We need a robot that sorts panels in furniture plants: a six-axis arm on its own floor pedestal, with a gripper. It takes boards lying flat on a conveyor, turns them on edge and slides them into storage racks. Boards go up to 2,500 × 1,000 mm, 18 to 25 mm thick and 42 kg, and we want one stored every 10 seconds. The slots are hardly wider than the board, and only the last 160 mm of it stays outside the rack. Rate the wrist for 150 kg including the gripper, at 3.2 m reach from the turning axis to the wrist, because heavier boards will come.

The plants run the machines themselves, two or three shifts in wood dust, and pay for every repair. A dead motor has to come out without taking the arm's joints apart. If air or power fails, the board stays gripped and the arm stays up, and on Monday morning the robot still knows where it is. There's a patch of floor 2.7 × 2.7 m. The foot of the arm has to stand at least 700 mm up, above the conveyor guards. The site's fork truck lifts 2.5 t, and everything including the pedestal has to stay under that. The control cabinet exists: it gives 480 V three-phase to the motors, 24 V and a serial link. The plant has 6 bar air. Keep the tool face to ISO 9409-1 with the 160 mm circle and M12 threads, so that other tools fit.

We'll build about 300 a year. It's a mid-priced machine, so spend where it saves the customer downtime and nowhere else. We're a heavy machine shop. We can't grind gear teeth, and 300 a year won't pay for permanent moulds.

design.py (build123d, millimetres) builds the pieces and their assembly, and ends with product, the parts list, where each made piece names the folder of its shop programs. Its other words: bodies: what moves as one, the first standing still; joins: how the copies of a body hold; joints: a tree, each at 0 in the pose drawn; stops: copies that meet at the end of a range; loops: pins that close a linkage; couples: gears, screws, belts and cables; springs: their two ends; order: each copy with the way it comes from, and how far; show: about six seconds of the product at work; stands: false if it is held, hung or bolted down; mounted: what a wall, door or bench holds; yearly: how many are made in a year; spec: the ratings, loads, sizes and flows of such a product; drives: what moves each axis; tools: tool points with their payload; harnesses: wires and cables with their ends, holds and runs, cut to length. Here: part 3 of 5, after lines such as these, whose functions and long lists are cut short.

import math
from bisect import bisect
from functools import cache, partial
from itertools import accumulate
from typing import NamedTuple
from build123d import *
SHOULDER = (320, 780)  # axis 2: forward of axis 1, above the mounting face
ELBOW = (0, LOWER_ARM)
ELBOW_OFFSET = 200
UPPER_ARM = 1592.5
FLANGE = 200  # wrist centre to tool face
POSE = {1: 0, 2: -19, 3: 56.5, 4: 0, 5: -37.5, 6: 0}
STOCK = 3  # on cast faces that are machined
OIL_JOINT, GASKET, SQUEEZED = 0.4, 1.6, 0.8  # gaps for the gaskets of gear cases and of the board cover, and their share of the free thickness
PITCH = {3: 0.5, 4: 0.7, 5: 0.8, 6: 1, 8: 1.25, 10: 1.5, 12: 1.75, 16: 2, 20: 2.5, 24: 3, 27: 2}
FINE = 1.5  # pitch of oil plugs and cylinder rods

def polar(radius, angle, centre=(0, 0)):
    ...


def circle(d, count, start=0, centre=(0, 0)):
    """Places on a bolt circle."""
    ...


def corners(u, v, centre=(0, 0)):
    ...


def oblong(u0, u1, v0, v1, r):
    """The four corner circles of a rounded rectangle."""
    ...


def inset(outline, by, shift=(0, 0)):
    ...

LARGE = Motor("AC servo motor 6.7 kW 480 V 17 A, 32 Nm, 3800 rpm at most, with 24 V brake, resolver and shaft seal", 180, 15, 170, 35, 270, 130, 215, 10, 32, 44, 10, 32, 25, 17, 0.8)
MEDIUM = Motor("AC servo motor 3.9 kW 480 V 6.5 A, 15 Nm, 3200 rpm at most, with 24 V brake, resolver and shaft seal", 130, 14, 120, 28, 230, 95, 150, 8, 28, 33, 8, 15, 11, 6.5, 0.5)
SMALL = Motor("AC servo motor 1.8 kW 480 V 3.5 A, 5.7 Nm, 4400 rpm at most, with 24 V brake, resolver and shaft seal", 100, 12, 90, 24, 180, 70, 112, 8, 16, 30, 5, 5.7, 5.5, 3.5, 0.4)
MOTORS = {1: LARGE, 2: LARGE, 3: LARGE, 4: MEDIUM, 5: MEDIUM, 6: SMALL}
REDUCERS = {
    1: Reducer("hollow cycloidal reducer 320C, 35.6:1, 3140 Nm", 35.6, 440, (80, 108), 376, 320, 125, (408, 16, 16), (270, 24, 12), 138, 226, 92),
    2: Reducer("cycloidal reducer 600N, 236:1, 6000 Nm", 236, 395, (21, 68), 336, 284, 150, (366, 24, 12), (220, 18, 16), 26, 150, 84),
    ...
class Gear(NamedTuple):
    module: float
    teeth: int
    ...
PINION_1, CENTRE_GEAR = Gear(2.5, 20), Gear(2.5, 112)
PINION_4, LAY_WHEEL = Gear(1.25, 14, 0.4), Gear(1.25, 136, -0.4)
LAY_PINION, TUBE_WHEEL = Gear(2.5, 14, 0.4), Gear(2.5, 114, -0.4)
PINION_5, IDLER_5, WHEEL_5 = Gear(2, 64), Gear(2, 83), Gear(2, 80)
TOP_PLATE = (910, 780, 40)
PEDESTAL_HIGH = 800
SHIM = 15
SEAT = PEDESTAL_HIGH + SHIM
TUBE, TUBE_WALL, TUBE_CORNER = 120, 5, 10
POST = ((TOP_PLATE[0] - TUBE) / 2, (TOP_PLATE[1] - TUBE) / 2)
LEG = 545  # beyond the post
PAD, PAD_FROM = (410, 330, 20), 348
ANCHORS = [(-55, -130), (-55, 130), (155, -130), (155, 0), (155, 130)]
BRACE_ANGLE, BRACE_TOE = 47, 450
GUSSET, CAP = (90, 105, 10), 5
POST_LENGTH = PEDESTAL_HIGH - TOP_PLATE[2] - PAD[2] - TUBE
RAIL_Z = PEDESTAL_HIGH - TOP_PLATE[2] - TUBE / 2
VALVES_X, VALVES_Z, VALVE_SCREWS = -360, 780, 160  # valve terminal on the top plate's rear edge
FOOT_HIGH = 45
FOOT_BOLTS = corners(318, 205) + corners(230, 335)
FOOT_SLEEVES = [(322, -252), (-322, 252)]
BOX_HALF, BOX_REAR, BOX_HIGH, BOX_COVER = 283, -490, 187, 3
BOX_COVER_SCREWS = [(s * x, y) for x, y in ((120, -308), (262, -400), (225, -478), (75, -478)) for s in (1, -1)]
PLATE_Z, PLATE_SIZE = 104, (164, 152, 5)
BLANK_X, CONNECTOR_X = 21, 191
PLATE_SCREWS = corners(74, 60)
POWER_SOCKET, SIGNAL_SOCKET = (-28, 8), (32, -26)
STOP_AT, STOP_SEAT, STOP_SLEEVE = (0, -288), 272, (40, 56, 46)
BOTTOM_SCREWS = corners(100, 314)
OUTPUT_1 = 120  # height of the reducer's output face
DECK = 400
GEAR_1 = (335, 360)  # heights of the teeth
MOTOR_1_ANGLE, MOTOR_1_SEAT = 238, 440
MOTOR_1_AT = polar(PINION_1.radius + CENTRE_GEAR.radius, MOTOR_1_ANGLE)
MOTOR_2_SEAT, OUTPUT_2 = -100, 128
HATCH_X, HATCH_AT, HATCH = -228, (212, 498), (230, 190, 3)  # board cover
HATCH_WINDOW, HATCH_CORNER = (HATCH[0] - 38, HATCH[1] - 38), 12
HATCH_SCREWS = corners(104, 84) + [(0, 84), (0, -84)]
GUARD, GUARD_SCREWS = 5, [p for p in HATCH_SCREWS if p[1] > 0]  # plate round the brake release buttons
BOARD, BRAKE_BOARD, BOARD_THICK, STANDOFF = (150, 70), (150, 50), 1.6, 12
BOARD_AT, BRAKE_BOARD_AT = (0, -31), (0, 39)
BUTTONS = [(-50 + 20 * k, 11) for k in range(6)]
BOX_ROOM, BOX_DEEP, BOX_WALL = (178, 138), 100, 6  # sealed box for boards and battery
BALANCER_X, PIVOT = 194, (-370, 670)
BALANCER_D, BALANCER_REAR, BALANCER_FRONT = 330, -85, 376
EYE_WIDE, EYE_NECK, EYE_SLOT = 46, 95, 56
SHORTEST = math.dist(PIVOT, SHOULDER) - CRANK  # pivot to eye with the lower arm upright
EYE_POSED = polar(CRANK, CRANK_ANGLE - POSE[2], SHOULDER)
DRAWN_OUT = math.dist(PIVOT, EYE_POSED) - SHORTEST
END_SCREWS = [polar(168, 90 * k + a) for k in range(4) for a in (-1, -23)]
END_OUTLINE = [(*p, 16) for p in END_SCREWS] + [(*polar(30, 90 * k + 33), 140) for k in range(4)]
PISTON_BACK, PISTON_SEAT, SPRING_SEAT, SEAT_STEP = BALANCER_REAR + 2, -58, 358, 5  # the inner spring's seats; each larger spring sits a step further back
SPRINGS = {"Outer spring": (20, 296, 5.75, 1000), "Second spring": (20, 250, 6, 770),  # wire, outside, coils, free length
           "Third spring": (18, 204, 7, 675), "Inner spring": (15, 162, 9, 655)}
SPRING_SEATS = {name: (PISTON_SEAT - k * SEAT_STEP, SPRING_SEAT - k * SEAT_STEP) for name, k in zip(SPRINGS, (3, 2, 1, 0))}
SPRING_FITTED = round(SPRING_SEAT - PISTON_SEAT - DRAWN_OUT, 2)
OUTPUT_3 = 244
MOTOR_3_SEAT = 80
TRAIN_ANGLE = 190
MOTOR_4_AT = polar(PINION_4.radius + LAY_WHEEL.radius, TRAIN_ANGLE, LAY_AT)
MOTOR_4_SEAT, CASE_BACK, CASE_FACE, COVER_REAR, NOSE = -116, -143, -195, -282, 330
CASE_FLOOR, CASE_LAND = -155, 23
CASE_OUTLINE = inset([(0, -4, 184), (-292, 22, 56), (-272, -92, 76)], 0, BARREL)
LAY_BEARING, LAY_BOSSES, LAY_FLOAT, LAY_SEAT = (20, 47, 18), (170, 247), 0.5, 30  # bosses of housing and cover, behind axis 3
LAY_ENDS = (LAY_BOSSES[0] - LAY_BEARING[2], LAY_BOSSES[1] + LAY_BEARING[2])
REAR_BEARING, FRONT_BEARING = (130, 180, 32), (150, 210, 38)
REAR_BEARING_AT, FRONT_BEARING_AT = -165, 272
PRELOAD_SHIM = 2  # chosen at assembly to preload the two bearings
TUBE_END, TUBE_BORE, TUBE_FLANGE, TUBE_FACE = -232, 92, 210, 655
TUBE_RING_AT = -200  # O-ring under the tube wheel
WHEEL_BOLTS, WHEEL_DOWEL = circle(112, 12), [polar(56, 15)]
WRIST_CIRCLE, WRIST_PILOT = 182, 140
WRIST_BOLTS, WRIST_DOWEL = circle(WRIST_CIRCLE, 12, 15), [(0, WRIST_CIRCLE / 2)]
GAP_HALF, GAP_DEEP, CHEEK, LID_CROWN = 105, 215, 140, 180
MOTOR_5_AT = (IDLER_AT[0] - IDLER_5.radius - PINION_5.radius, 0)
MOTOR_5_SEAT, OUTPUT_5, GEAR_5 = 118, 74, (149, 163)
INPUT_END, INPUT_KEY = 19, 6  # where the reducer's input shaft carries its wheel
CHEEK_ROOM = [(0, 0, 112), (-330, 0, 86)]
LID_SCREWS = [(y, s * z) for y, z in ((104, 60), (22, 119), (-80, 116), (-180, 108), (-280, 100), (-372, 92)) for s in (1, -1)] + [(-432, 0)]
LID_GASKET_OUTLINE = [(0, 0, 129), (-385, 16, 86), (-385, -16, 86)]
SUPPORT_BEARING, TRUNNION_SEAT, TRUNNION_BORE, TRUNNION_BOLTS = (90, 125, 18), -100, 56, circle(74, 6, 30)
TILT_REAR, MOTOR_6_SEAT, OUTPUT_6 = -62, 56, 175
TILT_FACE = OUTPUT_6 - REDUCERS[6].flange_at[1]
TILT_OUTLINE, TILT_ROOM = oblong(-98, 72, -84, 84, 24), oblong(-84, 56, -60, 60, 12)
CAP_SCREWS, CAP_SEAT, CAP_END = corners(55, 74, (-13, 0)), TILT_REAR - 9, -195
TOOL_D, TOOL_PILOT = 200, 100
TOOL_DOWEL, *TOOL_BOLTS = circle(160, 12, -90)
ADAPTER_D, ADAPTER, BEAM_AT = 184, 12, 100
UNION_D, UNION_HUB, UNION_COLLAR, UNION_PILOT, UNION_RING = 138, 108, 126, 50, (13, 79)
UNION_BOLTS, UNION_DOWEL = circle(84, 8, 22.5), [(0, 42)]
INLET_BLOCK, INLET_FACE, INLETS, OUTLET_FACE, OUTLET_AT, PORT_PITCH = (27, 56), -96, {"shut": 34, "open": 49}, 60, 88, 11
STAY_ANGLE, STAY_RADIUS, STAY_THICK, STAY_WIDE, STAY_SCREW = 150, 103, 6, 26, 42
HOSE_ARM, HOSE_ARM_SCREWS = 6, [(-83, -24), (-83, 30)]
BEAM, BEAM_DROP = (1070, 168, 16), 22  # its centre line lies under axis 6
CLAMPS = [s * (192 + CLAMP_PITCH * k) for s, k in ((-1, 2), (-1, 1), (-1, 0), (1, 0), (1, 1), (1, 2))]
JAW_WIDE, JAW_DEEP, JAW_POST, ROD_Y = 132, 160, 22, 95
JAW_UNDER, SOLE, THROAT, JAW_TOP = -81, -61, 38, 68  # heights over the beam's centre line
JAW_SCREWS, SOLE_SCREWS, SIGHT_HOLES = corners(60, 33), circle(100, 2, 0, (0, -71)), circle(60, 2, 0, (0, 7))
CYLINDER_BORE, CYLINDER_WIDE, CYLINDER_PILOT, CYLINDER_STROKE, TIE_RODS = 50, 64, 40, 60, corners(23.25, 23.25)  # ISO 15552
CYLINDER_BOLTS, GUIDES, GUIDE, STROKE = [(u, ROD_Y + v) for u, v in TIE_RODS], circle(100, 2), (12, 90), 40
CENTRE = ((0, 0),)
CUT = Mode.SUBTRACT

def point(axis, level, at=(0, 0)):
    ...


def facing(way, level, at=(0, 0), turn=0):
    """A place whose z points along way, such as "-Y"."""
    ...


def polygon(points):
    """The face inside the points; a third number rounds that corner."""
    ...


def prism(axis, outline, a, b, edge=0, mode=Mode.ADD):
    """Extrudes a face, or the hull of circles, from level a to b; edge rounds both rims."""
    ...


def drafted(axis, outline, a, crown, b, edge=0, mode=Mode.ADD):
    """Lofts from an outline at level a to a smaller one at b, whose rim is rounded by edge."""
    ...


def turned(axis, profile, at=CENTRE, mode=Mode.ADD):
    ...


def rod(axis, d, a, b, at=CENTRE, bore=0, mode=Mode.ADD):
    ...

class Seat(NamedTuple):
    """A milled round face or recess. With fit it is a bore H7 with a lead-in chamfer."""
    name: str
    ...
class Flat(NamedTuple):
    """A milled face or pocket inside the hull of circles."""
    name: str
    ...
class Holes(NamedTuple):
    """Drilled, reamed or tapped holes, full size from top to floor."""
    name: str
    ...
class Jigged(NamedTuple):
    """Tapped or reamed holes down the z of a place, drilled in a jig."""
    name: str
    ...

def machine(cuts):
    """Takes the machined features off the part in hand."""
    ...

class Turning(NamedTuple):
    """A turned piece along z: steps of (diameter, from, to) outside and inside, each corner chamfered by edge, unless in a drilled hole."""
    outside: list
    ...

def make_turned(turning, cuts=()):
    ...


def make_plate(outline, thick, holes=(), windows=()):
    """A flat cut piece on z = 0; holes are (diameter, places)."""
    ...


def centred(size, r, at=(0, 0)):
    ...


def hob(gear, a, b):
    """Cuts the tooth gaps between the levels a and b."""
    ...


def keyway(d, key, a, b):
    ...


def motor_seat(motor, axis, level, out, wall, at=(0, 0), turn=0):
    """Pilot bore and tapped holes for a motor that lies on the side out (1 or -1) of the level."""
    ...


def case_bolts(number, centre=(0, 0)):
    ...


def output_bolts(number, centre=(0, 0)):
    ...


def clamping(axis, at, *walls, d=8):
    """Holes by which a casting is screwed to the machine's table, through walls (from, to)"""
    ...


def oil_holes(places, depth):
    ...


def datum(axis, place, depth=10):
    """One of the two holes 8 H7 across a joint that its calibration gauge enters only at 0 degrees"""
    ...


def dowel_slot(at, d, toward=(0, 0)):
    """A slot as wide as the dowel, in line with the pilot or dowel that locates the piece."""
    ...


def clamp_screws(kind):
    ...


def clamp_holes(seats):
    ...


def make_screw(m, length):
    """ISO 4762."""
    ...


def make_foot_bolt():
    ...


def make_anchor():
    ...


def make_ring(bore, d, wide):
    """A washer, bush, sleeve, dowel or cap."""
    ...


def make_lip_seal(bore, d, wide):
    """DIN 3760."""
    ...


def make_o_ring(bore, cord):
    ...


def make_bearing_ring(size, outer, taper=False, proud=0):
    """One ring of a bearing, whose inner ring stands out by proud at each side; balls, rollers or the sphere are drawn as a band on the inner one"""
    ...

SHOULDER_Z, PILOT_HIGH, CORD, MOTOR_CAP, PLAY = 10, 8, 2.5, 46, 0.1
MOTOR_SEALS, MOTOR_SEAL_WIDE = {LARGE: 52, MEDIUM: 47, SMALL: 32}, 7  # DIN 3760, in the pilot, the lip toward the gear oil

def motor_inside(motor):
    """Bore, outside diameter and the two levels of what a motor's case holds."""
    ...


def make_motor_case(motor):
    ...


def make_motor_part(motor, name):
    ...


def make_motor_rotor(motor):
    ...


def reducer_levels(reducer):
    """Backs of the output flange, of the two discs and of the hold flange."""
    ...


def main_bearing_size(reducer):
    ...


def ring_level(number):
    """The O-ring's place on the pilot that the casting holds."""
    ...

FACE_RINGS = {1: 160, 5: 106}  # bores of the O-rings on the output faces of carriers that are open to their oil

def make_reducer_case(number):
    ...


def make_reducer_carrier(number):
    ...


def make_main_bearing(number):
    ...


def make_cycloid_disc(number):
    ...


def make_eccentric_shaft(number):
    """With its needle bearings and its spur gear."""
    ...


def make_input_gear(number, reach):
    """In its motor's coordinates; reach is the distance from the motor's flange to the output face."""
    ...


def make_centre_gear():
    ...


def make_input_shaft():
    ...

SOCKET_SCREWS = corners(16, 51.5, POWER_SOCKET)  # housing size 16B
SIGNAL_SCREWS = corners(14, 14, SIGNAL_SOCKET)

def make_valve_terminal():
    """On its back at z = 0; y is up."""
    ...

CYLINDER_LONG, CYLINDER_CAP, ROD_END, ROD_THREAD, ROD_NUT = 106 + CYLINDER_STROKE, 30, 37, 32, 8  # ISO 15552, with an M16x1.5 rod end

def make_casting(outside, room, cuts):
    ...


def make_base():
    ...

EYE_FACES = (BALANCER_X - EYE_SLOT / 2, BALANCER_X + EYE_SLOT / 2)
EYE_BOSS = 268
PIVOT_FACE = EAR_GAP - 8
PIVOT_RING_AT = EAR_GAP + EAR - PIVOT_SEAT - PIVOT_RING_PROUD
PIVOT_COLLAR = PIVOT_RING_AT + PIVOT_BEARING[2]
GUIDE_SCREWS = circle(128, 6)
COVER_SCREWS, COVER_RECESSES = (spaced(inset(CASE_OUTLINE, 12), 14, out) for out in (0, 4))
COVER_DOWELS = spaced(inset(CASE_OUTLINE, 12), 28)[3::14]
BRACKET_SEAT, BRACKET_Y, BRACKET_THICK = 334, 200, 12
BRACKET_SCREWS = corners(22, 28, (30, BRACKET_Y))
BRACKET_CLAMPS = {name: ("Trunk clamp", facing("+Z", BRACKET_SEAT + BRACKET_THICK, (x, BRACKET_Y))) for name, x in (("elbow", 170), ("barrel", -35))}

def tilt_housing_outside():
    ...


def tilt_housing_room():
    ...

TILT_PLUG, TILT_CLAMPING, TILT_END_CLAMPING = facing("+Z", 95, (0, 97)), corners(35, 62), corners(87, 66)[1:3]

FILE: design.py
TILT_HOUSING_CUTS = [
    Flat("cap face", "Y", inset(TILT_OUTLINE, -3), TILT_REAR - STOCK, TILT_REAR),
    Flat("motor face", "Y", centred((103, 103), 11), MOTOR_6_SEAT - STOCK, MOTOR_6_SEAT),
    *motor_seat(SMALL, "Y", MOTOR_6_SEAT, -1, 22),
    Holes("cap screws", "Y", 6, TILT_REAR, TILT_REAR + 13, CAP_SCREWS, "tap"),
    Seat("reducer face", "Y", 196, TILT_FACE + STOCK, TILT_FACE),
    Seat("reducer pilot", "Y", REDUCERS[6].body, TILT_FACE, TILT_FACE - 8, fit=True),
    Holes("reducer screws", "Y", 8, TILT_FACE, TILT_FACE - 18, case_bolts(6), "tap"),
    Seat("carrier face", "X", 126, OUTPUT_5 + STOCK, OUTPUT_5),
    Seat("carrier pilot", "X", 50, OUTPUT_5, OUTPUT_5 - 5, fit=True),
    Holes("carrier screws", "X", 12, OUTPUT_5, 48, output_bolts(5), "tap"),
    Seat("trunnion face", "X", 116, TRUNNION_SEAT - 4, TRUNNION_SEAT - 2),
    Seat("trunnion pilot", "X", SUPPORT_BEARING[0], TRUNNION_SEAT - 2, TRUNNION_SEAT + 2, fit=True),
    Holes("trunnion screws", "X", 6, TRUNNION_SEAT + 2, -81, TRUNNION_BOLTS, "tap"),
    *oil_holes([TILT_PLUG], 32),
    datum(5, facing("+Z", 84, (-55, 61))), datum(6, facing("-Z", -95, (0, 100))),
    *clamping("X", TILT_CLAMPING, (72, 47), (-98, -77)),
    *clamping("Y", TILT_END_CLAMPING, (TILT_REAR - STOCK, 10), (82, 8)), *clamping("Y", TILT_END_CLAMPING, (TILT_REAR - STOCK, TILT_REAR + 7), d=16),
]


def make_tilt_housing():
    return make_casting(tilt_housing_outside(), tilt_housing_room(), TILT_HOUSING_CUTS)


@cache
def motor_cap_outside():
    with BuildPart() as cap:
        drafted("Y", TILT_OUTLINE, TILT_REAR + 2, inset(TILT_OUTLINE, 0.4), TILT_REAR - 11)
        drafted("Y", oblong(-93, 64, -65, 65, 22), TILT_REAR - 8, oblong(-89, 60, -61, 61, 22), CAP_END, 18)
    return cap.part


@cache
def motor_cap_room():
    with BuildPart() as room:
        drafted("Y", oblong(-88, 59, -60, 60, 17), TILT_REAR + 6, oblong(-84, 55, -56, 56, 17), CAP_END + 5, 13)
    return room.part


MOTOR_CAP_CUTS = [
    Flat("joint face", "Y", inset(TILT_OUTLINE, -3), TILT_REAR + 2, TILT_REAR - OIL_JOINT),
    Seat("spot faces", "Y", 13, TILT_REAR - 11, CAP_SEAT, CAP_SCREWS),
    Holes("screw holes", "Y", 6.6, TILT_REAR, TILT_REAR - 12, CAP_SCREWS),
]


def make_motor_cap():
    return make_casting(motor_cap_outside(), motor_cap_room(), MOTOR_CAP_CUTS)


# ================================================================ pedestal
def make_tube(length):
    """Square hollow section along x from 0."""
    with BuildPart() as tube:
        with BuildSketch(Plane.YZ):
            RectangleRounded(TUBE, TUBE, TUBE_CORNER)
            RectangleRounded(TUBE - 2 * TUBE_WALL, TUBE - 2 * TUBE_WALL, TUBE_CORNER - TUBE_WALL, mode=CUT)
        extrude(amount=length)
    return tube.part


TUBES = {"Cross beam": 2 * (POST[0] + TUBE / 2 + LEG), "Leg": LEG, "Side rail": 2 * POST[1] - TUBE, "Cross rail": 2 * POST[0] - TUBE, "Post": POST_LENGTH}
BRACE_FOOT = BRACE_TOE - TUBE / 2 / math.sin(math.radians(BRACE_ANGLE))  # where its centre line meets the leg
BRACE_LENGTH = BRACE_FOOT / math.cos(math.radians(BRACE_ANGLE))


def make_brace():
    """Along x from the post to the leg."""
    with BuildPart() as brace:
        add(Pos(-TUBE, 0, 0) * make_tube(BRACE_LENGTH + 2 * TUBE))
        split(bisect_by=Plane((0, 0, 0), z_dir=point("Y", 0, polar(1, BRACE_ANGLE))))
        split(bisect_by=Plane((BRACE_LENGTH, 0, 0), z_dir=point("Y", 0, polar(1, BRACE_ANGLE + 90))))
    return brace.part


TOP_PLATE_CUTS = [Jigged("foot bolts", Pos(0, 0, TOP_PLATE[2]), 24, TOP_PLATE[2] + 6, FOOT_BOLTS),
                  Jigged("valve screws", facing("-Y", -TOP_PLATE[1] / 2, (VALVES_X, TOP_PLATE[2] + VALVES_Z - PEDESTAL_HIGH)), 6, 16, circle(VALVE_SCREWS, 2))]


def make_top_plate():
    with BuildPart() as plate:
        prism("Z", centred(TOP_PLATE, 10), 0, TOP_PLATE[2])
        machine(TOP_PLATE_CUTS)
    return plate.part


# The shims are welded to the top plate, then faced to one plane within 0.2 and reamed for the sleeves: outline, bolt, sleeves
SHIM_PLATE = 20
SHIMS = {"Shim": (oblong(272, 390, 160, 334, 6), FOOT_BOLTS[0], ()), "Sleeve shim": (oblong(-390, -272, 160, 334, 6), FOOT_BOLTS[1], FOOT_SLEEVES[1:]),
         "Toe shim": (centred((72, 78), 6), CENTRE[0], ())}


def shim_blank(name):
    outline, bolt, _ = SHIMS[name]
    return make_plate(outline, SHIM_PLATE, [(26, [bolt])])


def shim_cuts(name):
    outline, _, sleeves = SHIMS[name]
    return [Flat("seat", "Z", inset(outline, -8), SHIM_PLATE, SHIM), *(Holes("locating sleeve", "Z", 25, SHIM, -2, [at], "ream") for at in sleeves)]


def make_shim(name):
    return drilled(shim_blank(name), shim_cuts(name))


def make_floor_pad():
    return make_plate(centred(PAD, 8), PAD[2], [(22, ANCHORS)])


def make_gusset():
    wide, high, thick = GUSSET
    return make_plate(polygon([(0, 0), (wide, 0), (wide, 12), (12, high), (0, high)]), thick)


def make_tube_cap():
    return make_plate(centred((TUBE - 4, TUBE - 4), TUBE_CORNER - 2), CAP, [(6, [(0, -44)])])  # vent


# ================================================================ plates and covers
BOTTOM_THICK = 6
CONNECTOR_PLATE_CUTS = [Jigged("socket screws", Pos(0, 0, PLATE_SIZE[2]), d, 8, at) for d, at in ((4, SOCKET_SCREWS), (3, SIGNAL_SCREWS))]
CABLE_BRACKET_CUTS = [Jigged("clamp screws", Pos(0, 0, -BRACKET_SEAT) * place, 6, 15, clamp_screws(kind)) for kind, place in BRACKET_CLAMPS.values()]
BOARD_SCREWS = corners(BOARD[0] / 2 - 5, BOARD[1] / 2 - 5)
BRAKE_BOARD_SCREWS = corners(BRAKE_BOARD[0] / 2 - 5, BRAKE_BOARD[1] / 2 - 5) + [(-20, 20.5), (20, 20.5)]
STANDOFFS = [(at[0] + u, at[1] + v) for at, screws in ((BOARD_AT, BOARD_SCREWS), (BRAKE_BOARD_AT, BRAKE_BOARD_SCREWS)) for u, v in screws]
BOOTS = [(BRAKE_BOARD_AT[0] + u, BRAKE_BOARD_AT[1] + v) for u, v in BUTTONS]


def drilled(blank, cuts):
    with BuildPart() as plate:
        add(blank)
        machine(cuts)
    return plate.part


def make_bottom_cover():
    return make_plate([(*p, 20) for p in BOTTOM_SCREWS], BOTTOM_THICK, [(6.6, BOTTOM_SCREWS)])


def make_box_cover():
    half, front, notch = BOX_HALF - 9, -299, 42
    side = [(half, BOX_REAR, 4), (half, front, 4), (notch, front, 4), (notch, STOP_AT[1] - 39, 16)]
    return make_plate(polygon(side + [(-x, y, r) for x, y, r in side[::-1]]), BOX_COVER, [(5.5, BOX_COVER_SCREWS)])


def make_button_guard():
    """It stands higher than the boots, and a fingertip enters one hole at a time."""
    return make_plate(oblong(1 - HATCH[0] / 2, HATCH[0] / 2 - 1, BOOTS[0][1] - 14, HATCH[1] / 2 - 1, 11), GUARD, [(6.6, GUARD_SCREWS), (15, BOOTS)])


def make_blank_plate():
    return make_plate(centred(PLATE_SIZE, 4), PLATE_SIZE[2], [(5.5, PLATE_SCREWS)])


def connector_plate_blank():
    return make_plate(centred(PLATE_SIZE, 4), PLATE_SIZE[2], [(5.5, PLATE_SCREWS), (20.3, [SIGNAL_SOCKET])], [centred((35, 86), 4, POWER_SOCKET)])


def make_connector_plate():
    return drilled(connector_plate_blank(), CONNECTOR_PLATE_CUTS)


def make_board_cover():
    return make_plate(centred(HATCH, HATCH_CORNER), HATCH[2], [(6.6, HATCH_SCREWS), (4.2, STANDOFFS), (10, BOOTS)])


def make_measurement_board():
    return make_plate(centred(BOARD, 2), BOARD_THICK, [(3.2, BOARD_SCREWS)])


def make_brake_board():
    return make_plate(centred(BRAKE_BOARD, 2), BOARD_THICK, [(3.2, BRAKE_BOARD_SCREWS)])


def cable_bracket_blank():
    return make_plate(oblong(-60, 195, BRACKET_Y - 44, BRACKET_Y + 44, 12), BRACKET_THICK, [(9, BRACKET_SCREWS)], [oblong(80, 145, BRACKET_Y - 22, BRACKET_Y + 22, 18)])


def make_cable_bracket():
    return drilled(cable_bracket_blank(), CABLE_BRACKET_CUTS)


# ================================================================ axis 1: turned pieces
CENTRE_TUBE = Turning([(120, 93, 97), (112.1, 97, OUTPUT_1), (110, OUTPUT_1, 444)], [(100, 93, 444)], 1)
CENTRE_TUBE_TRACK = (CENTRE_TUBE.outside[-1][0], DECK - 15, DECK + 5)  # hard, under the seal
# In a crash the pin bends, at 4.5 kN m, before its boss breaks, at 10, and is then renewed.
STOP_PIN = Turning([(STOP_SLEEVE[0] - 0.04, -50, STOP_SLEEVE[2]), (52, STOP_SLEEVE[2], 52)], [(11, -50, 10), (18, 10, 52)], 1, True)


def pinion_blank(motor, gear, hub, neck, teeth_from, teeth_to, bevel=0):
    root = math.floor(gear.tip - 4.5 * gear.module - 0.3)
    return Turning([(hub, SHOULDER_Z, neck), (root, neck, teeth_from), (gear.tip, teeth_from, teeth_to)],
                   [(motor.shaft, SHOULDER_Z, motor.shaft_length + 2), (0, motor.shaft_length + 2, teeth_to)], root=2, bevel=bevel)


class Wheel(NamedTuple):
    """A gear: its blank, its teeth between two levels, and its keyway as (bore, width, from, to)."""
    blank: Turning
    gear: Gear
    teeth: tuple
    keyway: tuple = ()
    cuts: list = ()


def make_wheel(wheel):
    with BuildPart() as part:
        turned("Z", wheel.blank.profile)
        machine(wheel.cuts)
        if wheel.keyway:
            keyway(*wheel.keyway)
        hob(wheel.gear, *wheel.teeth)
    return part.part


# ================================================================ gears. Pinions lie in their motors' coordinates; for axis 4, z runs backward from axis 3
TEETH_1 = (MOTOR_1_SEAT - GEAR_1[1] - 2, MOTOR_1_SEAT - GEAR_1[0] + 2)
KEYSEAT = [(0, 176, 4), (0, 190, 4)]
PINION_HUB = 46  # on the motors of axes 4 and 5
NECK_4, BEVEL_4 = 44, 12.5  # the hub's bevel lets the hob run out
TEETH_4, LAY_TEETH, LAY_PINION_TEETH, TUBE_TEETH = (57, 79), (174, 194), (196, 245), (198, 243)
LAY_HUB = (LAY_BOSSES[0] + 1, LAY_PINION_TEETH[0])
HUB_5, WHEEL_HUB = GEAR_5[0] - 3, PRELOAD_SHIM - REAR_BEARING_AT
TEETH_5 = (GEAR_5[0] - MOTOR_5_SEAT, GEAR_5[1] - MOTOR_5_SEAT)
IDLER_HUB = (GEAR_5[0] - 6, GEAR_5[1] + 2.5)  # it holds its bearing between a circlip and a shoulder
CIRCLIP_THICK, CIRCLIP_GROOVE = 1.75, (49.5, GEAR_5[0] - 1.85, GEAR_5[0])  # DIN 472, for a 47 mm bore
IDLER_SHOULDER = GEAR_5[1] + 0.15
WHEELS = {
    "Axis 1 pinion": Wheel(pinion_blank(LARGE, PINION_1, 52, LARGE.shaft_length + 8, *TEETH_1), PINION_1, TEETH_1, (LARGE.shaft, LARGE.key, SHOULDER_Z, LARGE.shaft_length - 2)),
    "Axis 4 pinion": Wheel(pinion_blank(MEDIUM, PINION_4, PINION_HUB, NECK_4, *TEETH_4, BEVEL_4), PINION_4, TEETH_4,
                           (MEDIUM.shaft, MEDIUM.key, SHOULDER_Z, MEDIUM.shaft_length - 2)),
    "Lay wheel": Wheel(Turning([(52, LAY_HUB[0], LAY_TEETH[0]), (LAY_WHEEL.tip, *LAY_TEETH), (52, LAY_TEETH[1], LAY_HUB[1])], [(LAY_SEAT - 0.025, *LAY_HUB)]),
                       LAY_WHEEL, LAY_TEETH, (LAY_SEAT, 8, *LAY_HUB)),
    "Layshaft": Wheel(Turning([(LAY_BEARING[0] + 0.015, LAY_ENDS[0], LAY_BOSSES[0]), (LAY_SEAT + 0.015, LAY_BOSSES[0], LAY_HUB[1]), (LAY_PINION.tip, *LAY_PINION_TEETH),
                               (LAY_SEAT, LAY_PINION_TEETH[1], LAY_BOSSES[1]), (LAY_BEARING[0] + 0.015, LAY_BOSSES[1], LAY_ENDS[1])]),
                      LAY_PINION, LAY_PINION_TEETH, (), [Flat("keyseat", "X", KEYSEAT, LAY_SEAT / 2 + 0.5, LAY_SEAT / 2 - 4)]),
    "Tube wheel": Wheel(Turning([(144, WHEEL_HUB, TUBE_TEETH[0]), (TUBE_WHEEL.tip, *TUBE_TEETH), (140, TUBE_TEETH[1], 262)], [(130.04, WHEEL_HUB, -TUBE_END), (93, -TUBE_END, 262)]),
                        TUBE_WHEEL, TUBE_TEETH, (), [Seat("screw recesses", "Z", 14, 262, 253, WHEEL_BOLTS), Holes("screw holes", "Z", 9, 253, 230, WHEEL_BOLTS),
                                                     Holes("dowel", "Z", 8, 262, 230, WHEEL_DOWEL, "ream")]),
    "Axis 5 pinion": Wheel(Turning([(PINION_HUB, SHOULDER_Z, TEETH_5[0]), (PINION_5.tip, *TEETH_5)], [(MEDIUM.shaft, SHOULDER_Z, TEETH_5[1])]), PINION_5, TEETH_5,
                           (MEDIUM.shaft, MEDIUM.key, SHOULDER_Z, TEETH_5[1])),
    "Axis 5 idler": Wheel(Turning([(62, IDLER_HUB[0], GEAR_5[0]), (IDLER_5.tip, *GEAR_5), (62, GEAR_5[1], IDLER_HUB[1])],
                                  [(46.985, IDLER_HUB[0], IDLER_SHOULDER), (42, IDLER_SHOULDER, IDLER_HUB[1])]),
                          IDLER_5, GEAR_5, (), [Seat("circlip groove", "Z", *CIRCLIP_GROOVE)]),
    "Axis 5 wheel": Wheel(Turning([(40, HUB_5, GEAR_5[0]), (WHEEL_5.tip, *GEAR_5)], [(INPUT_END, HUB_5, GEAR_5[1])]), WHEEL_5, GEAR_5,
                          (INPUT_END, INPUT_KEY, HUB_5, GEAR_5[1])),
}

# ================================================================ arm tube: along z from axis 3
TUBE_SHOULDER, FLANGE_BACK = FRONT_BEARING_AT + FRONT_BEARING[2], TUBE_FACE - 30
TUBE_JOURNALS = Turning([(REAR_BEARING[0] + 0.01, TUBE_END, FRONT_BEARING_AT - 4), (FRONT_BEARING[0] + 0.03, FRONT_BEARING_AT - 4, TUBE_SHOULDER), (170, TUBE_SHOULDER, 345)], edge=1)

TUBE_HEAD = Turning([(TUBE_FLANGE, FLANGE_BACK, TUBE_FACE), (WRIST_PILOT - 0.04, TUBE_FACE, TUBE_FACE + 6)], edge=1)
TUBE_WAIST = [(166, 350), (148, 470, 300), (148, FLANGE_BACK - 20), (156, FLANGE_BACK - 8)]
TUBE_CORE = [(118, 620), (126, 600), (126, 345), (106, 300), (106, -150), (TUBE_BORE - 2 * STOCK, -165)]
LINER_SEAT = -160
ARM_TUBE_CUTS = [Holes("wrist screws", "Z", 13.5, TUBE_FACE, FLANGE_BACK - 2, WRIST_BOLTS), Holes("wrist dowel", "Z", 10, TUBE_FACE, TUBE_FACE - 12, [(0, -WRIST_CIRCLE / 2)], "ream"),
                 Holes("wheel screws", "Z", 8, TUBE_END, TUBE_END + 23, WHEEL_BOLTS, "tap"),
                 Holes("wheel dowel", "Z", 8, TUBE_END, TUBE_END + 14, [(u, -v) for u, v in WHEEL_DOWEL], "ream"), datum(4, facing("-Y", -83, (0, 360)))]
TUBE_GROOVE = (REAR_BEARING[0] - 4, TUBE_RING_AT - 1.7, TUBE_RING_AT + 1.7)
WEAR_SLEEVE = Turning([(TUBE_JOURNALS.outside[-1][0] + 0.56, 0, 20)], [(TUBE_JOURNALS.outside[-1][0] - 0.08, 0, 20)], 0.05)  # the front seal's hard track


def make_arm_tube():
    with BuildPart() as tube:
        turned("Z", [*TUBE_JOURNALS.side(TUBE_JOURNALS.outside, 1), *TUBE_WAIST, (TUBE_WAIST[-1][0], FLANGE_BACK), *TUBE_HEAD.side(TUBE_HEAD.outside, 1),
                     (TUBE_CORE[0][0], TUBE_FACE + 6), *TUBE_CORE, (TUBE_CORE[-1][0], TUBE_END)])
        rod("Z", TUBE_BORE, TUBE_END, LINER_SEAT, mode=CUT)
        rod("Z", REAR_BEARING[1], *TUBE_GROOVE[1:], bore=TUBE_GROOVE[0], mode=CUT)
        machine(ARM_TUBE_CUTS)
    return tube.part


# ================================================================ other turned pieces: (blank, holes)
ROD_SHOULDER = round(SHORTEST - EYE_NECK, 1)
PISTON_SCREWS, END_CAP_SCREWS = circle(34, 4, 45), circle(164, 4, 65)
PISTON_STEPS = [294, *(outside - 2 * wire - 1 for wire, outside, _, _ in SPRINGS.values())]  # a spigot in each spring
PISTON_LEVELS = [PISTON_BACK, *(seat for seat, _ in SPRING_SEATS.values()), -34]
TURNED = {
    "Centre tube": (CENTRE_TUBE, ()),
    "Stop pin": (STOP_PIN, ()),
    "Cable liner": (Turning([(TUBE_BORE + 0.06, 172, 262), (130, 262, 265)], [(84, 172, 265)], 1), ()),
    "Idler pin": (Turning([(19.99, CHEEK - 7, GEAR_5[1]), (26, GEAR_5[1], 166)], [(9, CHEEK - 7, 157.5), (14, 157.5, 166)], 0.3, True), ()),
    "Idler spacer": (Turning([(27, CHEEK, GEAR_5[0])], [(20.1, CHEEK, GEAR_5[0])], 0.3), ()),
    "Trunnion": (Turning([(SUPPORT_BEARING[0] - 0.01, -TRUNNION_SEAT - 2, 127), (99, 127, 131)], [(TRUNNION_BORE, -TRUNNION_SEAT - 2, 131)], 1),
                 [Seat("screw recesses", "Z", 11, 131, 121, TRUNNION_BOLTS), Holes("screw holes", "Z", 6.6, 121, 97, TRUNNION_BOLTS)]),
    "Tool disc": (Turning([(TOOL_D, OUTPUT_6 - 4, FLANGE)], [(REDUCERS[6].carrier, OUTPUT_6 - 4, OUTPUT_6), (40, OUTPUT_6, FLANGE - 14), (TOOL_PILOT, FLANGE - 14, FLANGE)], 1),
                  [Holes("carrier screws", "Z", 9, FLANGE - 14, OUTPUT_6 - 0.5, output_bolts(6)), Holes("tool screws", "Z", 12, FLANGE, FLANGE - 19, TOOL_BOLTS, "tap"),
                   Holes("dowel", "Z", 12, FLANGE, FLANGE - 15, [TOOL_DOWEL], "ream"), datum(6, facing("+Y", TOOL_D / 2, (0, FLANGE - 15)), 8)]),
    "Adapter": (Turning([(TOOL_PILOT - 0.04, -5, 0), (ADAPTER_D, 0, ADAPTER)], [(UNION_PILOT, -5, ADAPTER)], 0.8),
                [Holes("tool screws", "Z", 13.5, ADAPTER, -1, TOOL_BOLTS), Flat("tool dowel", "Z", dowel_slot(TOOL_DOWEL, 12), ADAPTER, -0.5),
                 Holes("union screws", "Z", 10, ADAPTER, -8, UNION_BOLTS, "tap"), Holes("union dowel", "Z", 8, ADAPTER, 1, UNION_DOWEL, "ream")]),
    "Piston": (Turning(list(zip(PISTON_STEPS, PISTON_LEVELS, PISTON_LEVELS[1:])), [(0, PISTON_BACK, -42), (60, -42, -34)], 1),
               [Holes("rod screws", "Z", 11, PISTON_BACK, -41, PISTON_SCREWS)]),
    "Piston rod": (Turning([(59.95, -42, ROD_SHOULDER), (24, ROD_SHOULDER, ROD_SHOULDER + 5), (27, ROD_SHOULDER + 5, ROD_SHOULDER + 32)], edge=1),
                   [Holes("piston screws", "Z", 10, -42, -20, PISTON_SCREWS, "tap")]),
    "Guide sleeve": (Turning([(84, 270, SPRING_SEAT), (99.96, SPRING_SEAT, BALANCER_FRONT), (150, BALANCER_FRONT, 388)], [(65, 270, 310), (62, 310, 340), (65, 340, 380), (72, 380, 388)]),
                     [Holes("screw holes", "Z", 9, 388, BALANCER_FRONT - 1, GUIDE_SCREWS)]),
    "End cap": (Turning([(190, 0, 6), (76, 6, 14)], edge=2), [Holes("screw holes", "Z", 6.6, 6, -1, END_CAP_SCREWS)]),
    "Seal ring": (Turning([(80.04, 11.5, EYE_WIDE / 2)], [(68, 11.5, EYE_WIDE / 2)]), ()),
    "Eye spacer": (Turning([(47, EYE_FACES[0] - 1, EYE_FACES[0] + 2), (50, EYE_FACES[0] + 2, BALANCER_X - 11.5)], [(40.1, EYE_FACES[0] - 1, BALANCER_X - 11.5)]), ()),
    "Front shaft": (Turning([(39.98, EYE_FACES[0] - 9.5, BALANCER_X + 11.5), (49.97, BALANCER_X + 11.5, EYE_BOSS)], [(17.5, EYE_FACES[0] - 9.5, 202), (26, 202, EYE_BOSS)], 1, True), ()),
    "Rear shaft": (Turning([(49.98, PIVOT_FACE - 11.5, PIVOT_COLLAR), (58, PIVOT_COLLAR, 238)], [(17.5, PIVOT_FACE - 11.5, 219), (26, 219, 238)], drilled=True), ()),
    "Pivot spacer": (Turning([(58, PIVOT_FACE, PIVOT_RING_AT)], [(50.1, PIVOT_FACE, PIVOT_RING_AT)]), ()),
}
END_PLATE = 12
END_PLATE_CUTS = [Jigged("cap screws", Pos(0, 0, END_PLATE), 6, END_PLATE + 3, END_CAP_SCREWS)]


def end_plate_blank():
    return make_plate(END_OUTLINE, END_PLATE, [(13.5, END_SCREWS), (70, CENTRE)])


def make_end_plate():
    return drilled(end_plate_blank(), END_PLATE_CUTS)


def make_spring(name):
    wire, outside, _, _ = SPRINGS[name]
    with BuildPart() as spring:
        rod("Z", outside, 0, SPRING_FITTED, bore=outside - 2 * wire)
    return spring.part


EYE_BACK = ROD_SHOULDER - SHORTEST
EYE_OUTLINE = [(0, 0, 56), (EYE_BACK + 4, 26, 4), (EYE_BACK + 4, -26, 4)]
ROD_EYE_CUTS = [*(Flat("face", "Z", inset(EYE_OUTLINE, -8), s * (EYE_WIDE / 2 + 2), s * EYE_WIDE / 2) for s in (1, -1)),
                Seat("bearing seat", "Z", 80, EYE_WIDE / 2, -EYE_WIDE / 2 - 2.5, fit=True), Jigged("rod thread", facing("-X", EYE_BACK), 27, 36)]


def rod_eye_outside():
    with BuildPart() as eye:
        drafted("Z", EYE_OUTLINE, EYE_WIDE / 2 + 2, inset(EYE_OUTLINE, 1), -EYE_WIDE / 2 - 2)
    return eye.part


def rod_eye_room():
    return make_turned(Turning([(80 - 2 * STOCK, -EYE_WIDE / 2 - 8, EYE_WIDE / 2 + 8)]))


def make_rod_eye():
    return make_casting(rod_eye_outside(), rod_eye_room(), ROD_EYE_CUTS)


# ================================================================ gripper: z runs forward, y is down
STAY_FOOT = OUTPUT_6 - REDUCERS[6].flange_at[0] - FLANGE  # on the flange of the axis 6 reducer, under two of its screws
STAY_HOLES, STAY_HIGH = [case_bolts(6)[k] for k in (0, -1)], INLET_BLOCK[1] - 2 - STAY_FOOT
STAY_SOLE = [(REDUCERS[6].body / 2 + 1, 14, 6), (69, 30, 2), (88, 30, 6), (STAY_RADIUS - STAY_THICK - 4, STAY_WIDE / 2, 3)]


def stay_outline(length):
    side = [*STAY_SOLE, (length, STAY_WIDE / 2)]
    return polygon([(x, -y, *r) for x, y, *r in side] + side[::-1])


def make_torque_stay():
    """It keeps the union's stator from turning, against 20 N m of seal friction"""
    knee = (STAY_RADIUS - STAY_THICK, 2 * STAY_THICK)
    with BuildPart() as stay:
        rod("Y", 4 * STAY_THICK, -STAY_WIDE / 2, STAY_WIDE / 2, [knee], bore=2 * STAY_THICK)
        prism("Y", polygon(corners(STAY_THICK, STAY_THICK, (STAY_RADIUS, STAY_THICK))), -STAY_WIDE, STAY_WIDE, mode=Mode.INTERSECT)
        prism("Z", stay_outline(knee[0]), 0, STAY_THICK)
        prism("Z", polygon(corners(STAY_THICK / 2, STAY_WIDE / 2, (STAY_RADIUS + STAY_THICK / 2, 0))), knee[1], STAY_HIGH)
        rod("Z", 9, 0, STAY_THICK, STAY_HOLES, mode=CUT)
        rod("X", 7.5, STAY_RADIUS, STAY_RADIUS + STAY_THICK, [(0, STAY_SCREW - STAY_FOOT)], mode=CUT)
    return stay.part


ARM_CLAMP_AT, ARM_CLAMP_TURN = (-222, 28), -30  # clear of the wrist's cheek at any tilt
UNION_CLAMPS = {"hose end": ("Hose clamp", facing("-Z", 0, ARM_CLAMP_AT, ARM_CLAMP_TURN))}
HOSE_ARM_CUTS = clamp_holes(UNION_CLAMPS)


def hose_arm_blank():
    """It carries the hose loop's last clamp on the union's stator"""
    tip = [(*polar(25, ARM_CLAMP_TURN + a, ARM_CLAMP_AT), 13) for a in (90, -90)]
    return make_plate([*((*p, 11) for p in HOSE_ARM_SCREWS), *tip], HOSE_ARM, [(6.6, HOSE_ARM_SCREWS)], [[(-120, 9, 18), (-180, 20, 18)]])


def make_hose_arm():
    return drilled(hose_arm_blank(), HOSE_ARM_CUTS)


def on_beam(places):
    """Places on each jaw's back, as the beam has them."""
    return [(x + u, BEAM_DROP - v) for x in CLAMPS for u, v in places]


BEAM_OUTLINE = centred(BEAM, 6, (0, BEAM_DROP))
BEAM_CLAMPS = {side: ("Branch clamp", facing("-Z", 0, (s * CLAMPS[3], 62), s * 45)) for side, s in (("left", -1), ("right", 1))}
GRIPPER_BEAM_CUTS = [
    Seat("union pilot", "Z", UNION_PILOT, BEAM[2], -0.5, fit=True),
    *(Flat("pocket", "Z", centred((96, 104), 12, at), BEAM[2], 8) for at in on_beam(CENTRE)),
    Seat("sight holes", "Z", 28, 8, -0.5, on_beam(SIGHT_HOLES)),
    Holes("union screws", "Z", 11, BEAM[2], -1, UNION_BOLTS),
    Holes("dowel", "Z", 8, BEAM[2], -1, UNION_DOWEL, "ream"),
    Holes("jaw screws", "Z", 6.6, BEAM[2], -1, on_beam(JAW_SCREWS)),
    Holes("sole screws", "Z", 11, BEAM[2], -1, on_beam(SOLE_SCREWS)),
    *clamp_holes(BEAM_CLAMPS),
]


def make_gripper_beam():
    return drilled(make_plate(BEAM_OUTLINE, BEAM[2]), GRIPPER_BEAM_CUTS)


# ---------------------------------------------------------------- clamp: y runs forward from the beam, z is up
SOLE_END, JAW_FLOOR = ROD_Y + CYLINDER_WIDE / 2 + 1, THROAT + 7
JAW_PROFILE = [(0, JAW_UNDER), (SOLE_END, JAW_UNDER, 2), (SOLE_END, SOLE, 2), (JAW_POST, SOLE, 6), (JAW_POST, THROAT, 6), (JAW_DEEP, THROAT, 3), (JAW_DEEP, JAW_FLOOR + 1, 3),
               (JAW_POST, JAW_TOP, 20), (0, JAW_TOP)]
CLAMP_JAW_CUTS = [
    Flat("window", "Y", oblong(-53, 53, SOLE + 7, THROAT - 7, 11), 0, JAW_POST + 1),
    Flat("sole window", "Z", oblong(-50, 50, 32, 60, 11), JAW_UNDER, SOLE + 1),
    *(Flat("pocket between the ribs", "Z", oblong(a, b, 14, JAW_DEEP + 12, 11), JAW_TOP, JAW_FLOOR) for a, b in ((-54, -5), (5, 54))),
    Seat("cylinder pilot", "Z", CYLINDER_PILOT, JAW_UNDER, SOLE + 1, [(0, ROD_Y)], True),
    Holes("cylinder screws", "Z", 9, JAW_UNDER, SOLE + 1, CYLINDER_BOLTS),
    Holes("bush seats", "Z", 16, JAW_UNDER, SOLE + 2, [(u, ROD_Y) for u, _ in GUIDES], "ream"),
    Holes("key holes", "Z", 9, JAW_FLOOR, THROAT - 1, CYLINDER_BOLTS),
    Holes("jaw screws", "Y", 6, 0, 16, JAW_SCREWS, "tap"),
    Holes("sole screws", "Y", 10, 0, 22, SOLE_SCREWS, "tap"),
]


def clamp_jaw_blank():
    with BuildPart() as jaw:
        prism("X", polygon(JAW_PROFILE), -JAW_WIDE / 2, JAW_WIDE / 2)
    return jaw.part


def make_clamp_jaw():
    return drilled(clamp_jaw_blank(), CLAMP_JAW_CUTS)


CLAMP_SHOE, SHOE_WEB, SHOE_PLATE, SHOE_AT = (124, 60, 24), 26, 8, ROD_END + ROD_NUT + 2
SHOE_HALF = [(SHOE_WEB / 2, 0, 1), (SHOE_WEB / 2, CLAMP_SHOE[2] - SHOE_PLATE, 4), (CLAMP_SHOE[1] / 2, CLAMP_SHOE[2] - SHOE_PLATE, 2), (CLAMP_SHOE[1] / 2, CLAMP_SHOE[2], 1)]
FOOT_PROFILE = SHOE_HALF + [(-y, z, r) for y, z, r in SHOE_HALF[::-1]]
CLAMP_FOOT_CUTS = [Holes("rod thread", "Z", 16, 0, CLAMP_SHOE[2] + 3, kind="tap", fine=True), Holes("guide rods", "Z", 10, 0, CLAMP_SHOE[2] + 3, GUIDES, "tap")]


def clamp_foot_blank():
    with BuildPart() as foot:
        prism("X", polygon(FOOT_PROFILE), -CLAMP_SHOE[0] / 2, CLAMP_SHOE[0] / 2)
    return foot.part


def make_clamp_foot():
    return drilled(clamp_foot_blank(), CLAMP_FOOT_CUTS)


JAW_PAD, JAW_PADS = 4, circle(92, 2)
JAW_PAD_OUTLINE, FOOT_PAD_OUTLINE = oblong(-15, 15, 30, JAW_DEEP - 4, 3), inset(centred(CLAMP_SHOE, 4), 1)

# ================================================================ rubber sheet: outline, thickness, holes, windows
RUBBERS = {"Jaw pad": (JAW_PAD_OUTLINE, JAW_PAD), "Foot pad": (FOOT_PAD_OUTLINE, JAW_PAD),
           "Motor cap gasket": (TILT_OUTLINE, OIL_JOINT / SQUEEZED, [(6.6, CAP_SCREWS)], [TILT_ROOM]),
           "Cover gasket": (centred(HATCH, HATCH_CORNER), GASKET / SQUEEZED, [(6.6, HATCH_SCREWS)], [centred(BOX_ROOM, 6)]),
           "Gear cover gasket": (CASE_OUTLINE, OIL_JOINT / SQUEEZED, [(9, COVER_SCREWS), (7, COVER_DOWELS)], [inset(CASE_OUTLINE, CASE_LAND)]),
           "Gear lid gasket": (LID_GASKET_OUTLINE, OIL_JOINT / SQUEEZED, [(6.6, LID_SCREWS)], [CHEEK_ROOM])}

FOOT = Pos(0, 0, SEAT)
LINK_2 = FOOT * Pos(0, *SHOULDER) * Rot(-POSE[2], 0, 0)
LINK_3 = LINK_2 * Pos(0, *ELBOW) * Rot(-POSE[3], 0, 0)
LINK_4 = LINK_3 * Pos(0, UPPER_ARM, ELBOW_OFFSET)
LINK_5 = LINK_4 * Rot(-POSE[5], 0, 0)
BALANCER = FOOT * Pos(BALANCER_X, *PIVOT) * Rot(math.degrees(math.atan2(EYE_POSED[1] - PIVOT[1], EYE_POSED[0] - PIVOT[0])), 0, 0)
JAWS = [Pos(x, FLANGE + BEAM_AT + BEAM[2], -BEAM_DROP) for x in CLAMPS]
CYLINDERS = [jaw * Pos(0, ROD_Y, JAW_UNDER) for jaw in JAWS]
LINKS = {"ground": FOOT, "frame": FOOT, "lower arm": LINK_2, "arm housing": LINK_3, "wrist": LINK_4, "tilt": LINK_5, "tool": LINK_5,
         "balancer": BALANCER, "balancer rod": BALANCER * Pos(0, DRAWN_OUT, 0), "centre gear": FOOT, "layshaft": LINK_3, "idler": LINK_4, "axis 5 input": LINK_4,
         **{f"clamp {k}": LINK_5 * place for k, place in enumerate(CYLINDERS, 1)}}


def meshed(gear, turn, toward, mate):
    """How far the mate, which lies toward that angle, is turned to mesh with a gear."""
    return toward + 180 + 180 / mate.teeth - (turn - toward) * gear.teeth / mate.teeth


LAY_TURN = meshed(TUBE_WHEEL, 0, TRAIN_ANGLE, LAY_PINION)
IDLER_TURN = meshed(WHEEL_5, 0, 180, IDLER_5)
# axis: body, the way the shaft points, level, centre, turn of the case, turn of the rotor
MOTOR_SEATS = {1: ("frame", "-Z", MOTOR_1_SEAT, MOTOR_1_AT, MOTOR_1_ANGLE - 90, meshed(CENTRE_GEAR, 0, MOTOR_1_ANGLE, PINION_1)),
               2: ("frame", "+X", MOTOR_2_SEAT, SHOULDER, 180, 0), 3: ("arm housing", "+X", MOTOR_3_SEAT, (0, 0), 0, 0),
               4: ("arm housing", "-Y", MOTOR_4_SEAT, MOTOR_4_AT, 0, meshed(LAY_WHEEL, LAY_TURN, TRAIN_ANGLE, PINION_4)),
               5: ("wrist", "+X", MOTOR_5_SEAT, MOTOR_5_AT, 270, meshed(IDLER_5, IDLER_TURN, 180, PINION_5)), 6: ("tilt", "+Y", MOTOR_6_SEAT, (0, 0), 0, 0)}
# axis: body of the case, body of the carrier, the way the output faces, its place on each
REDUCER_SEATS = {1: ("frame", "ground", "-Z", OUTPUT_1, (0, 0), (0, 0)), 2: ("frame", "lower arm", "+X", OUTPUT_2, SHOULDER, (0, 0)),
                 3: ("arm housing", "lower arm", "+X", OUTPUT_3, (0, 0), ELBOW), 5: ("wrist", "tilt", "-X", OUTPUT_5, (0, 0), (0, 0)),
                 6: ("tilt", "tool", "+Y", OUTPUT_6, (0, 0), (0, 0))}
LINKS |= {f"rotor {n}": LINKS[seat[0]] for n, seat in MOTOR_SEATS.items()}

# ================================================================ list of pieces
PIECES, SHAPES, PLACES = {}, {}, {}
WHITE, BLACK = "#e6e5e0 paint", "#202124 paint"
IRON, CAST_ALUMINIUM, ALUMINIUM = "ductile iron", "aluminium A356", "aluminium 6061-T6"
MILD, TEMPERED, GEAR_STEEL = "mild steel S235", "alloy steel 42CrMo4", "case-hardening steel 16MnCr5"


def on(link, *places):
    """Copies on a body, at places in its own coordinates."""
    return [(link, LINKS[link] * place) for place in places or [Location()]]


def made(name, shape, material, finish, places, **words):
    PIECES[name] = {"folder": name.lower().replace(" ", "_"), "material": material, "finish": finish, **words}
    SHAPES[name], PLACES[name] = shape, places


def bought(name, shape, sold_as, places, finish=None, kg=None, **words):
    PIECES[name] = {"bought": sold_as, **({"finish": finish, "material": "steel"} if finish else {}), **({"grams": round(1000 * kg)} if kg else {}), **words}
    SHAPES[name], PLACES[name] = shape, places


def lathe_piece(name, material, finish, places, **words):
    made(name, partial(make_turned, *TURNED[name]), material, finish, places, **words)


def rubber_piece(name, places):
    made(name, partial(make_plate, *RUBBERS[name]), "rubber NBR", "black rubber", places)


def gear_piece(name, places):
    made(name, partial(make_wheel, WHEELS[name]), GEAR_STEEL, "steel", places)


def screws(name, m, length, places, finish="zinc steel"):
    bought(name, partial(make_screw, m, length), f"ISO4762 M{m}x{length}", places)
    PIECES[name]["finish"] = finish


def heads(way, level, at):
    return [facing(way, level, p) for p in at]


def spread(seats, at, high):
    """Places at a height over each of the copies."""
    return [(link, place * Pos(*p, high)) for link, place in seats for p in at]


def bearing(name, sold_as, size, inner, outer, places, taper=False, proud=0):
    for ring, link in (("inner", inner), ("outer", outer)):
        bought(f"{name} {ring} ring", partial(make_bearing_ring, size, ring == "outer", taper, proud), sold_as, [(link, p) for _, p in places], "steel")


def lip_seal(name, size, places):
    bought(name, partial(make_lip_seal, *size), "radial shaft seal {}x{}x{} FKM".format(*size), places, "black rubber", material="rubber FKM")


def tapped(d, places, a, b, male=False, fine=False):
    return [{"male": male, "d": d, "pitch": FINE if fine else PITCH[d], "from": [*p, a], "to": [*p, b]} for p in places]


# ---------------------------------------------------------------- pedestal
FLOOR = Pos(0, 0, -SEAT)
BEAM_Z = PAD[2] + TUBE / 2
OUTRIGGERS = [FLOOR * Pos(x, y) * Rot(0, 0, turn(x, y)) * Pos(TUBE / 2, 0) for turn in (lambda x, y: 180 * (x < 0), lambda x, y: math.copysign(90, y)) for x, y in corners(*POST)]
TUBE_PLACES = {"Cross beam": [FLOOR * Pos(-TUBES["Cross beam"] / 2, s * POST[1], BEAM_Z) for s in (1, -1)], "Leg": [o * Pos(0, 0, BEAM_Z) for o in OUTRIGGERS[4:]],
               "Side rail": [FLOOR * Pos(s * POST[0], -TUBES["Side rail"] / 2, z) * Rot(0, 0, 90) for z in (BEAM_Z, RAIL_Z) for s in (1, -1)],
               "Cross rail": [FLOOR * Pos(-TUBES["Cross rail"] / 2, s * POST[1], RAIL_Z) for s in (1, -1)],
               "Post": [FLOOR * Pos(*p, PAD[2] + TUBE) * Rot(0, -90, 0) for p in corners(*POST)]}
made("Floor pad", make_floor_pad, MILD, "#77787a paint", on("ground", *(o * Pos(PAD_FROM + PAD[0] / 2, 0) for o in OUTRIGGERS)))
for tube_name, tube_places in TUBE_PLACES.items():
    made(tube_name, partial(make_tube, TUBES[tube_name]), MILD, BLACK, on("ground", *tube_places))
made("Brace", make_brace, MILD, BLACK, on("ground", *(o * Pos(BRACE_FOOT, 0, PAD[2] + TUBE) * Rot(0, BRACE_ANGLE, 0) * Pos(-BRACE_LENGTH, 0) for o in OUTRIGGERS)))
made("Gusset", make_gusset, MILD, BLACK, on("ground", *(o * Pos(BRACE_TOE - 10, s * TUBE / 2, PAD[2]) * Rot(0, 0, 90 * s) * Rot(90, 0, 0) * Pos(0, 0, -GUSSET[2] / 2)
                                                        for o in OUTRIGGERS for s in (1, -1))))
made("Tube cap", make_tube_cap, MILD, BLACK, on("ground", *(o * facing("+X", LEG, (0, BEAM_Z)) for o in OUTRIGGERS)))
made("Top plate", make_top_plate, MILD, BLACK, on("ground", Pos(0, 0, -SHIM - TOP_PLATE[2])))
for shim_name in SHIMS:
    shim_places = [Pos(*p) for p in FOOT_BOLTS[4:]] if shim_name == "Toe shim" else [Rot(0, 0, turn) for turn in (0, 180)]
    made(shim_name, partial(make_shim, shim_name), MILD, "steel", on("ground", *(Pos(0, 0, -SHIM) * place for place in shim_places)))
bought("Anchor", make_anchor, "bonded anchor M20 with nut and washer", spread(PLACES["Floor pad"], ANCHORS, PAD[2]), "zinc steel")
VALVES = facing("-Y", -TOP_PLATE[1] / 2, (VALVES_X, VALVES_Z - SEAT))
bought("Valve terminal", make_valve_terminal, "valve terminal, six bistable 5/2 valves with pressure switches, and a check valve at the inlet, 24 V, 10 bar", on("ground", VALVES), "aluminium", 1.4, material="aluminium")
screws("Valve screw", 6, 25, spread(PLACES["Valve terminal"], circle(VALVE_SCREWS, 2), 12))

# ---------------------------------------------------------------- motors and reducers
for size, motor in (("Large", LARGE), ("Medium", MEDIUM), ("Small", SMALL)):
    seats = {n: seat for n, seat in MOTOR_SEATS.items() if MOTORS[n] is motor}
    cases = [copy for link, *where, turn, _ in seats.values() for copy in on(link, facing(*where, turn))]
    rotors = [copy for n, (_, *where, _, turn) in seats.items() for copy in on(f"rotor {n}", facing(*where, turn))]
    apart = motor_inside(motor)["rear bearing"][2] - motor_inside(motor)["front bearing"][2]
    bought(f"{size} motor case", partial(make_motor_case, motor), motor.name, cases, WHITE, 0.2 * motor.kg, material="aluminium")
    bought(f"{size} motor stator", partial(make_motor_part, motor, "stator"), motor.name, cases, "copper", 0.42 * motor.kg)
    bought(f"{size} motor rotor", partial(make_motor_rotor, motor), motor.name, rotors, "steel", 0.24 * motor.kg)
    bought(f"{size} motor bearing", partial(make_motor_part, motor, "front bearing"), motor.name, [(link, p * Pos(0, 0, z)) for link, p in cases for z in (0, apart)], "chrome", 0.01 * motor.kg)
    bought(f"{size} motor brake", partial(make_motor_part, motor, "brake"), motor.name, cases, "blackened steel", 0.1 * motor.kg)
    bought(f"{size} motor resolver", partial(make_motor_part, motor, "resolver"), motor.name, cases, "brass", 0.02 * motor.kg)
    bought(f"{size} motor seal", partial(make_lip_seal, motor.shaft + 6, MOTOR_SEALS[motor], MOTOR_SEAL_WIDE), motor.name, spread(cases, CENTRE, PILOT_HIGH - MOTOR_SEAL_WIDE),
           "black rubber", material="rubber FKM")
    bought(f"{size} O-ring", partial(make_o_ring, motor.pilot - 4, CORD), f"ORING {motor.pilot - 4}x{CORD}", spread(cases, CENTRE, 4.5))
for n, (link, way, level, centre, turn, _) in MOTOR_SEATS.items():
    motor, seat = MOTORS[n], facing(way, level, centre, turn)
    screws(f"Motor {n} screw", motor.screw, {1: 40, 2: 40, 6: 25}.get(n, 30), spread(on(link, seat * Rot(180, 0, 0)), circle(motor.bolts, 4, 45), motor.plate))

for n, (case_link, carrier_link, way, level, case_at, carrier_at) in REDUCER_SEATS.items():
    reducer, case, carrier = REDUCERS[n], on(case_link, facing(way, level, case_at)), on(carrier_link, facing(way, level, carrier_at))
    levels, thread = reducer_levels(reducer), reducer.output_bolts[2]
    bought(f"Reducer {n} case", partial(make_reducer_case, n), reducer.name, case, WHITE, 0.3 * reducer.kg)
    bought(f"Reducer {n} carrier", partial(make_reducer_carrier, n), reducer.name, carrier, "steel", 0.4 * reducer.kg,
           threads=tapped(thread, output_bolts(n), 0, -2 * thread) if n != 5 else [])
    bought(f"Reducer {n} main bearing", partial(make_main_bearing, n), reducer.name,
           spread(case, CENTRE, levels[0]) + spread(case, CENTRE, levels[2] - main_bearing_size(reducer)[2]), "chrome", 0.03 * reducer.kg)
    bought(f"Reducer {n} cycloid disc", partial(make_cycloid_disc, n), reducer.name, spread(carrier, CENTRE, levels[1]) + spread(carrier, CENTRE, levels[2]), "blackened steel", 0.07 * reducer.kg)
    bought(f"Reducer {n} eccentric shaft", partial(make_eccentric_shaft, n), reducer.name, spread(carrier, circle(reducer.cranks, 3), 0), "steel", 0.02 * reducer.kg)
    bought(f"Reducer {n} seal", partial(make_lip_seal, reducer.carrier, reducer.carrier + 12, 6), reducer.name, [(link, p * facing("-Z", -6)) for link, p in case],
           "black rubber", material="rubber FKM")
    bought(f"Axis {n} O-ring", partial(make_o_ring, reducer.body - 4, CORD), f"ORING {reducer.body - 4}x{CORD}", spread(case, CENTRE, ring_level(n)))
    if n in (2, 3, 6):
        _, *where, _, turn = MOTOR_SEATS[n]
        bought(f"Input gear {n}", partial(make_input_gear, n, level - where[1]), reducer.name, on(f"rotor {n}", facing(*where, turn)), "steel")
for ring_name, n in (("Base O-ring", 1), ("Tilt O-ring", 5)):
    bought(ring_name, partial(make_o_ring, FACE_RINGS[n], CORD), f"ORING {FACE_RINGS[n]}x{CORD}", spread(PLACES[f"Reducer {n} carrier"], CENTRE, -1))
bought("Reducer 1 centre gear", make_centre_gear, REDUCERS[1].name, on("centre gear"), "steel", 8)
bought("Reducer 5 input shaft", make_input_shaft, REDUCERS[5].name, on("axis 5 input", facing("+X", 0)), "steel")

# ---------------------------------------------------------------- base
made("Base", make_base, IRON, WHITE, on("ground"))
bought("Locating sleeve", partial(make_ring, 17, 25, 27), "hardened locating sleeve 25x17x27", spread(on("ground"), FOOT_SLEEVES, -SHIM), "steel")
bought("Foot washer", partial(make_ring, 25, 44, 4), "ISO7089 M24", spread(on("ground"), FOOT_BOLTS, FOOT_HIGH), "blackened steel")
bought("Foot bolt", make_foot_bolt, "ISO4017 M24x100", spread(on("ground"), FOOT_BOLTS, FOOT_HIGH + 4), "blackened steel")
made("Bottom cover", make_bottom_cover, MILD, "zinc steel", on("ground", Pos(0, 0, -BOTTOM_THICK)))
screws("Bottom cover screw", 6, 16, on("ground", *heads("-Z", -BOTTOM_THICK, BOTTOM_SCREWS)))
made("Box cover", make_box_cover, MILD, WHITE, on("ground", Pos(0, 0, BOX_HIGH)))
screws("Box cover screw", 5, 12, spread(PLACES["Box cover"], BOX_COVER_SCREWS, BOX_COVER))
made("Blank plate", make_blank_plate, MILD, WHITE, on("ground", facing("-Y", BOX_REAR, (BLANK_X, PLATE_Z))))
made("Connector plate", make_connector_plate, MILD, WHITE, on("ground", facing("-Y", BOX_REAR, (CONNECTOR_X, PLATE_Z))))

screws("Plate screw", 5, 12, spread(PLACES["Blank plate"] + PLACES["Connector plate"], PLATE_SCREWS, PLATE_SIZE[2]))
POWER, SIGNAL = (spread(PLACES["Connector plate"], at, PLATE_SIZE[2]) for at in (CENTRE, [SIGNAL_SOCKET]))
INSERT = "modular insert, 9 poles 40 A and 18 poles 10 A with leading PE, 500 V"
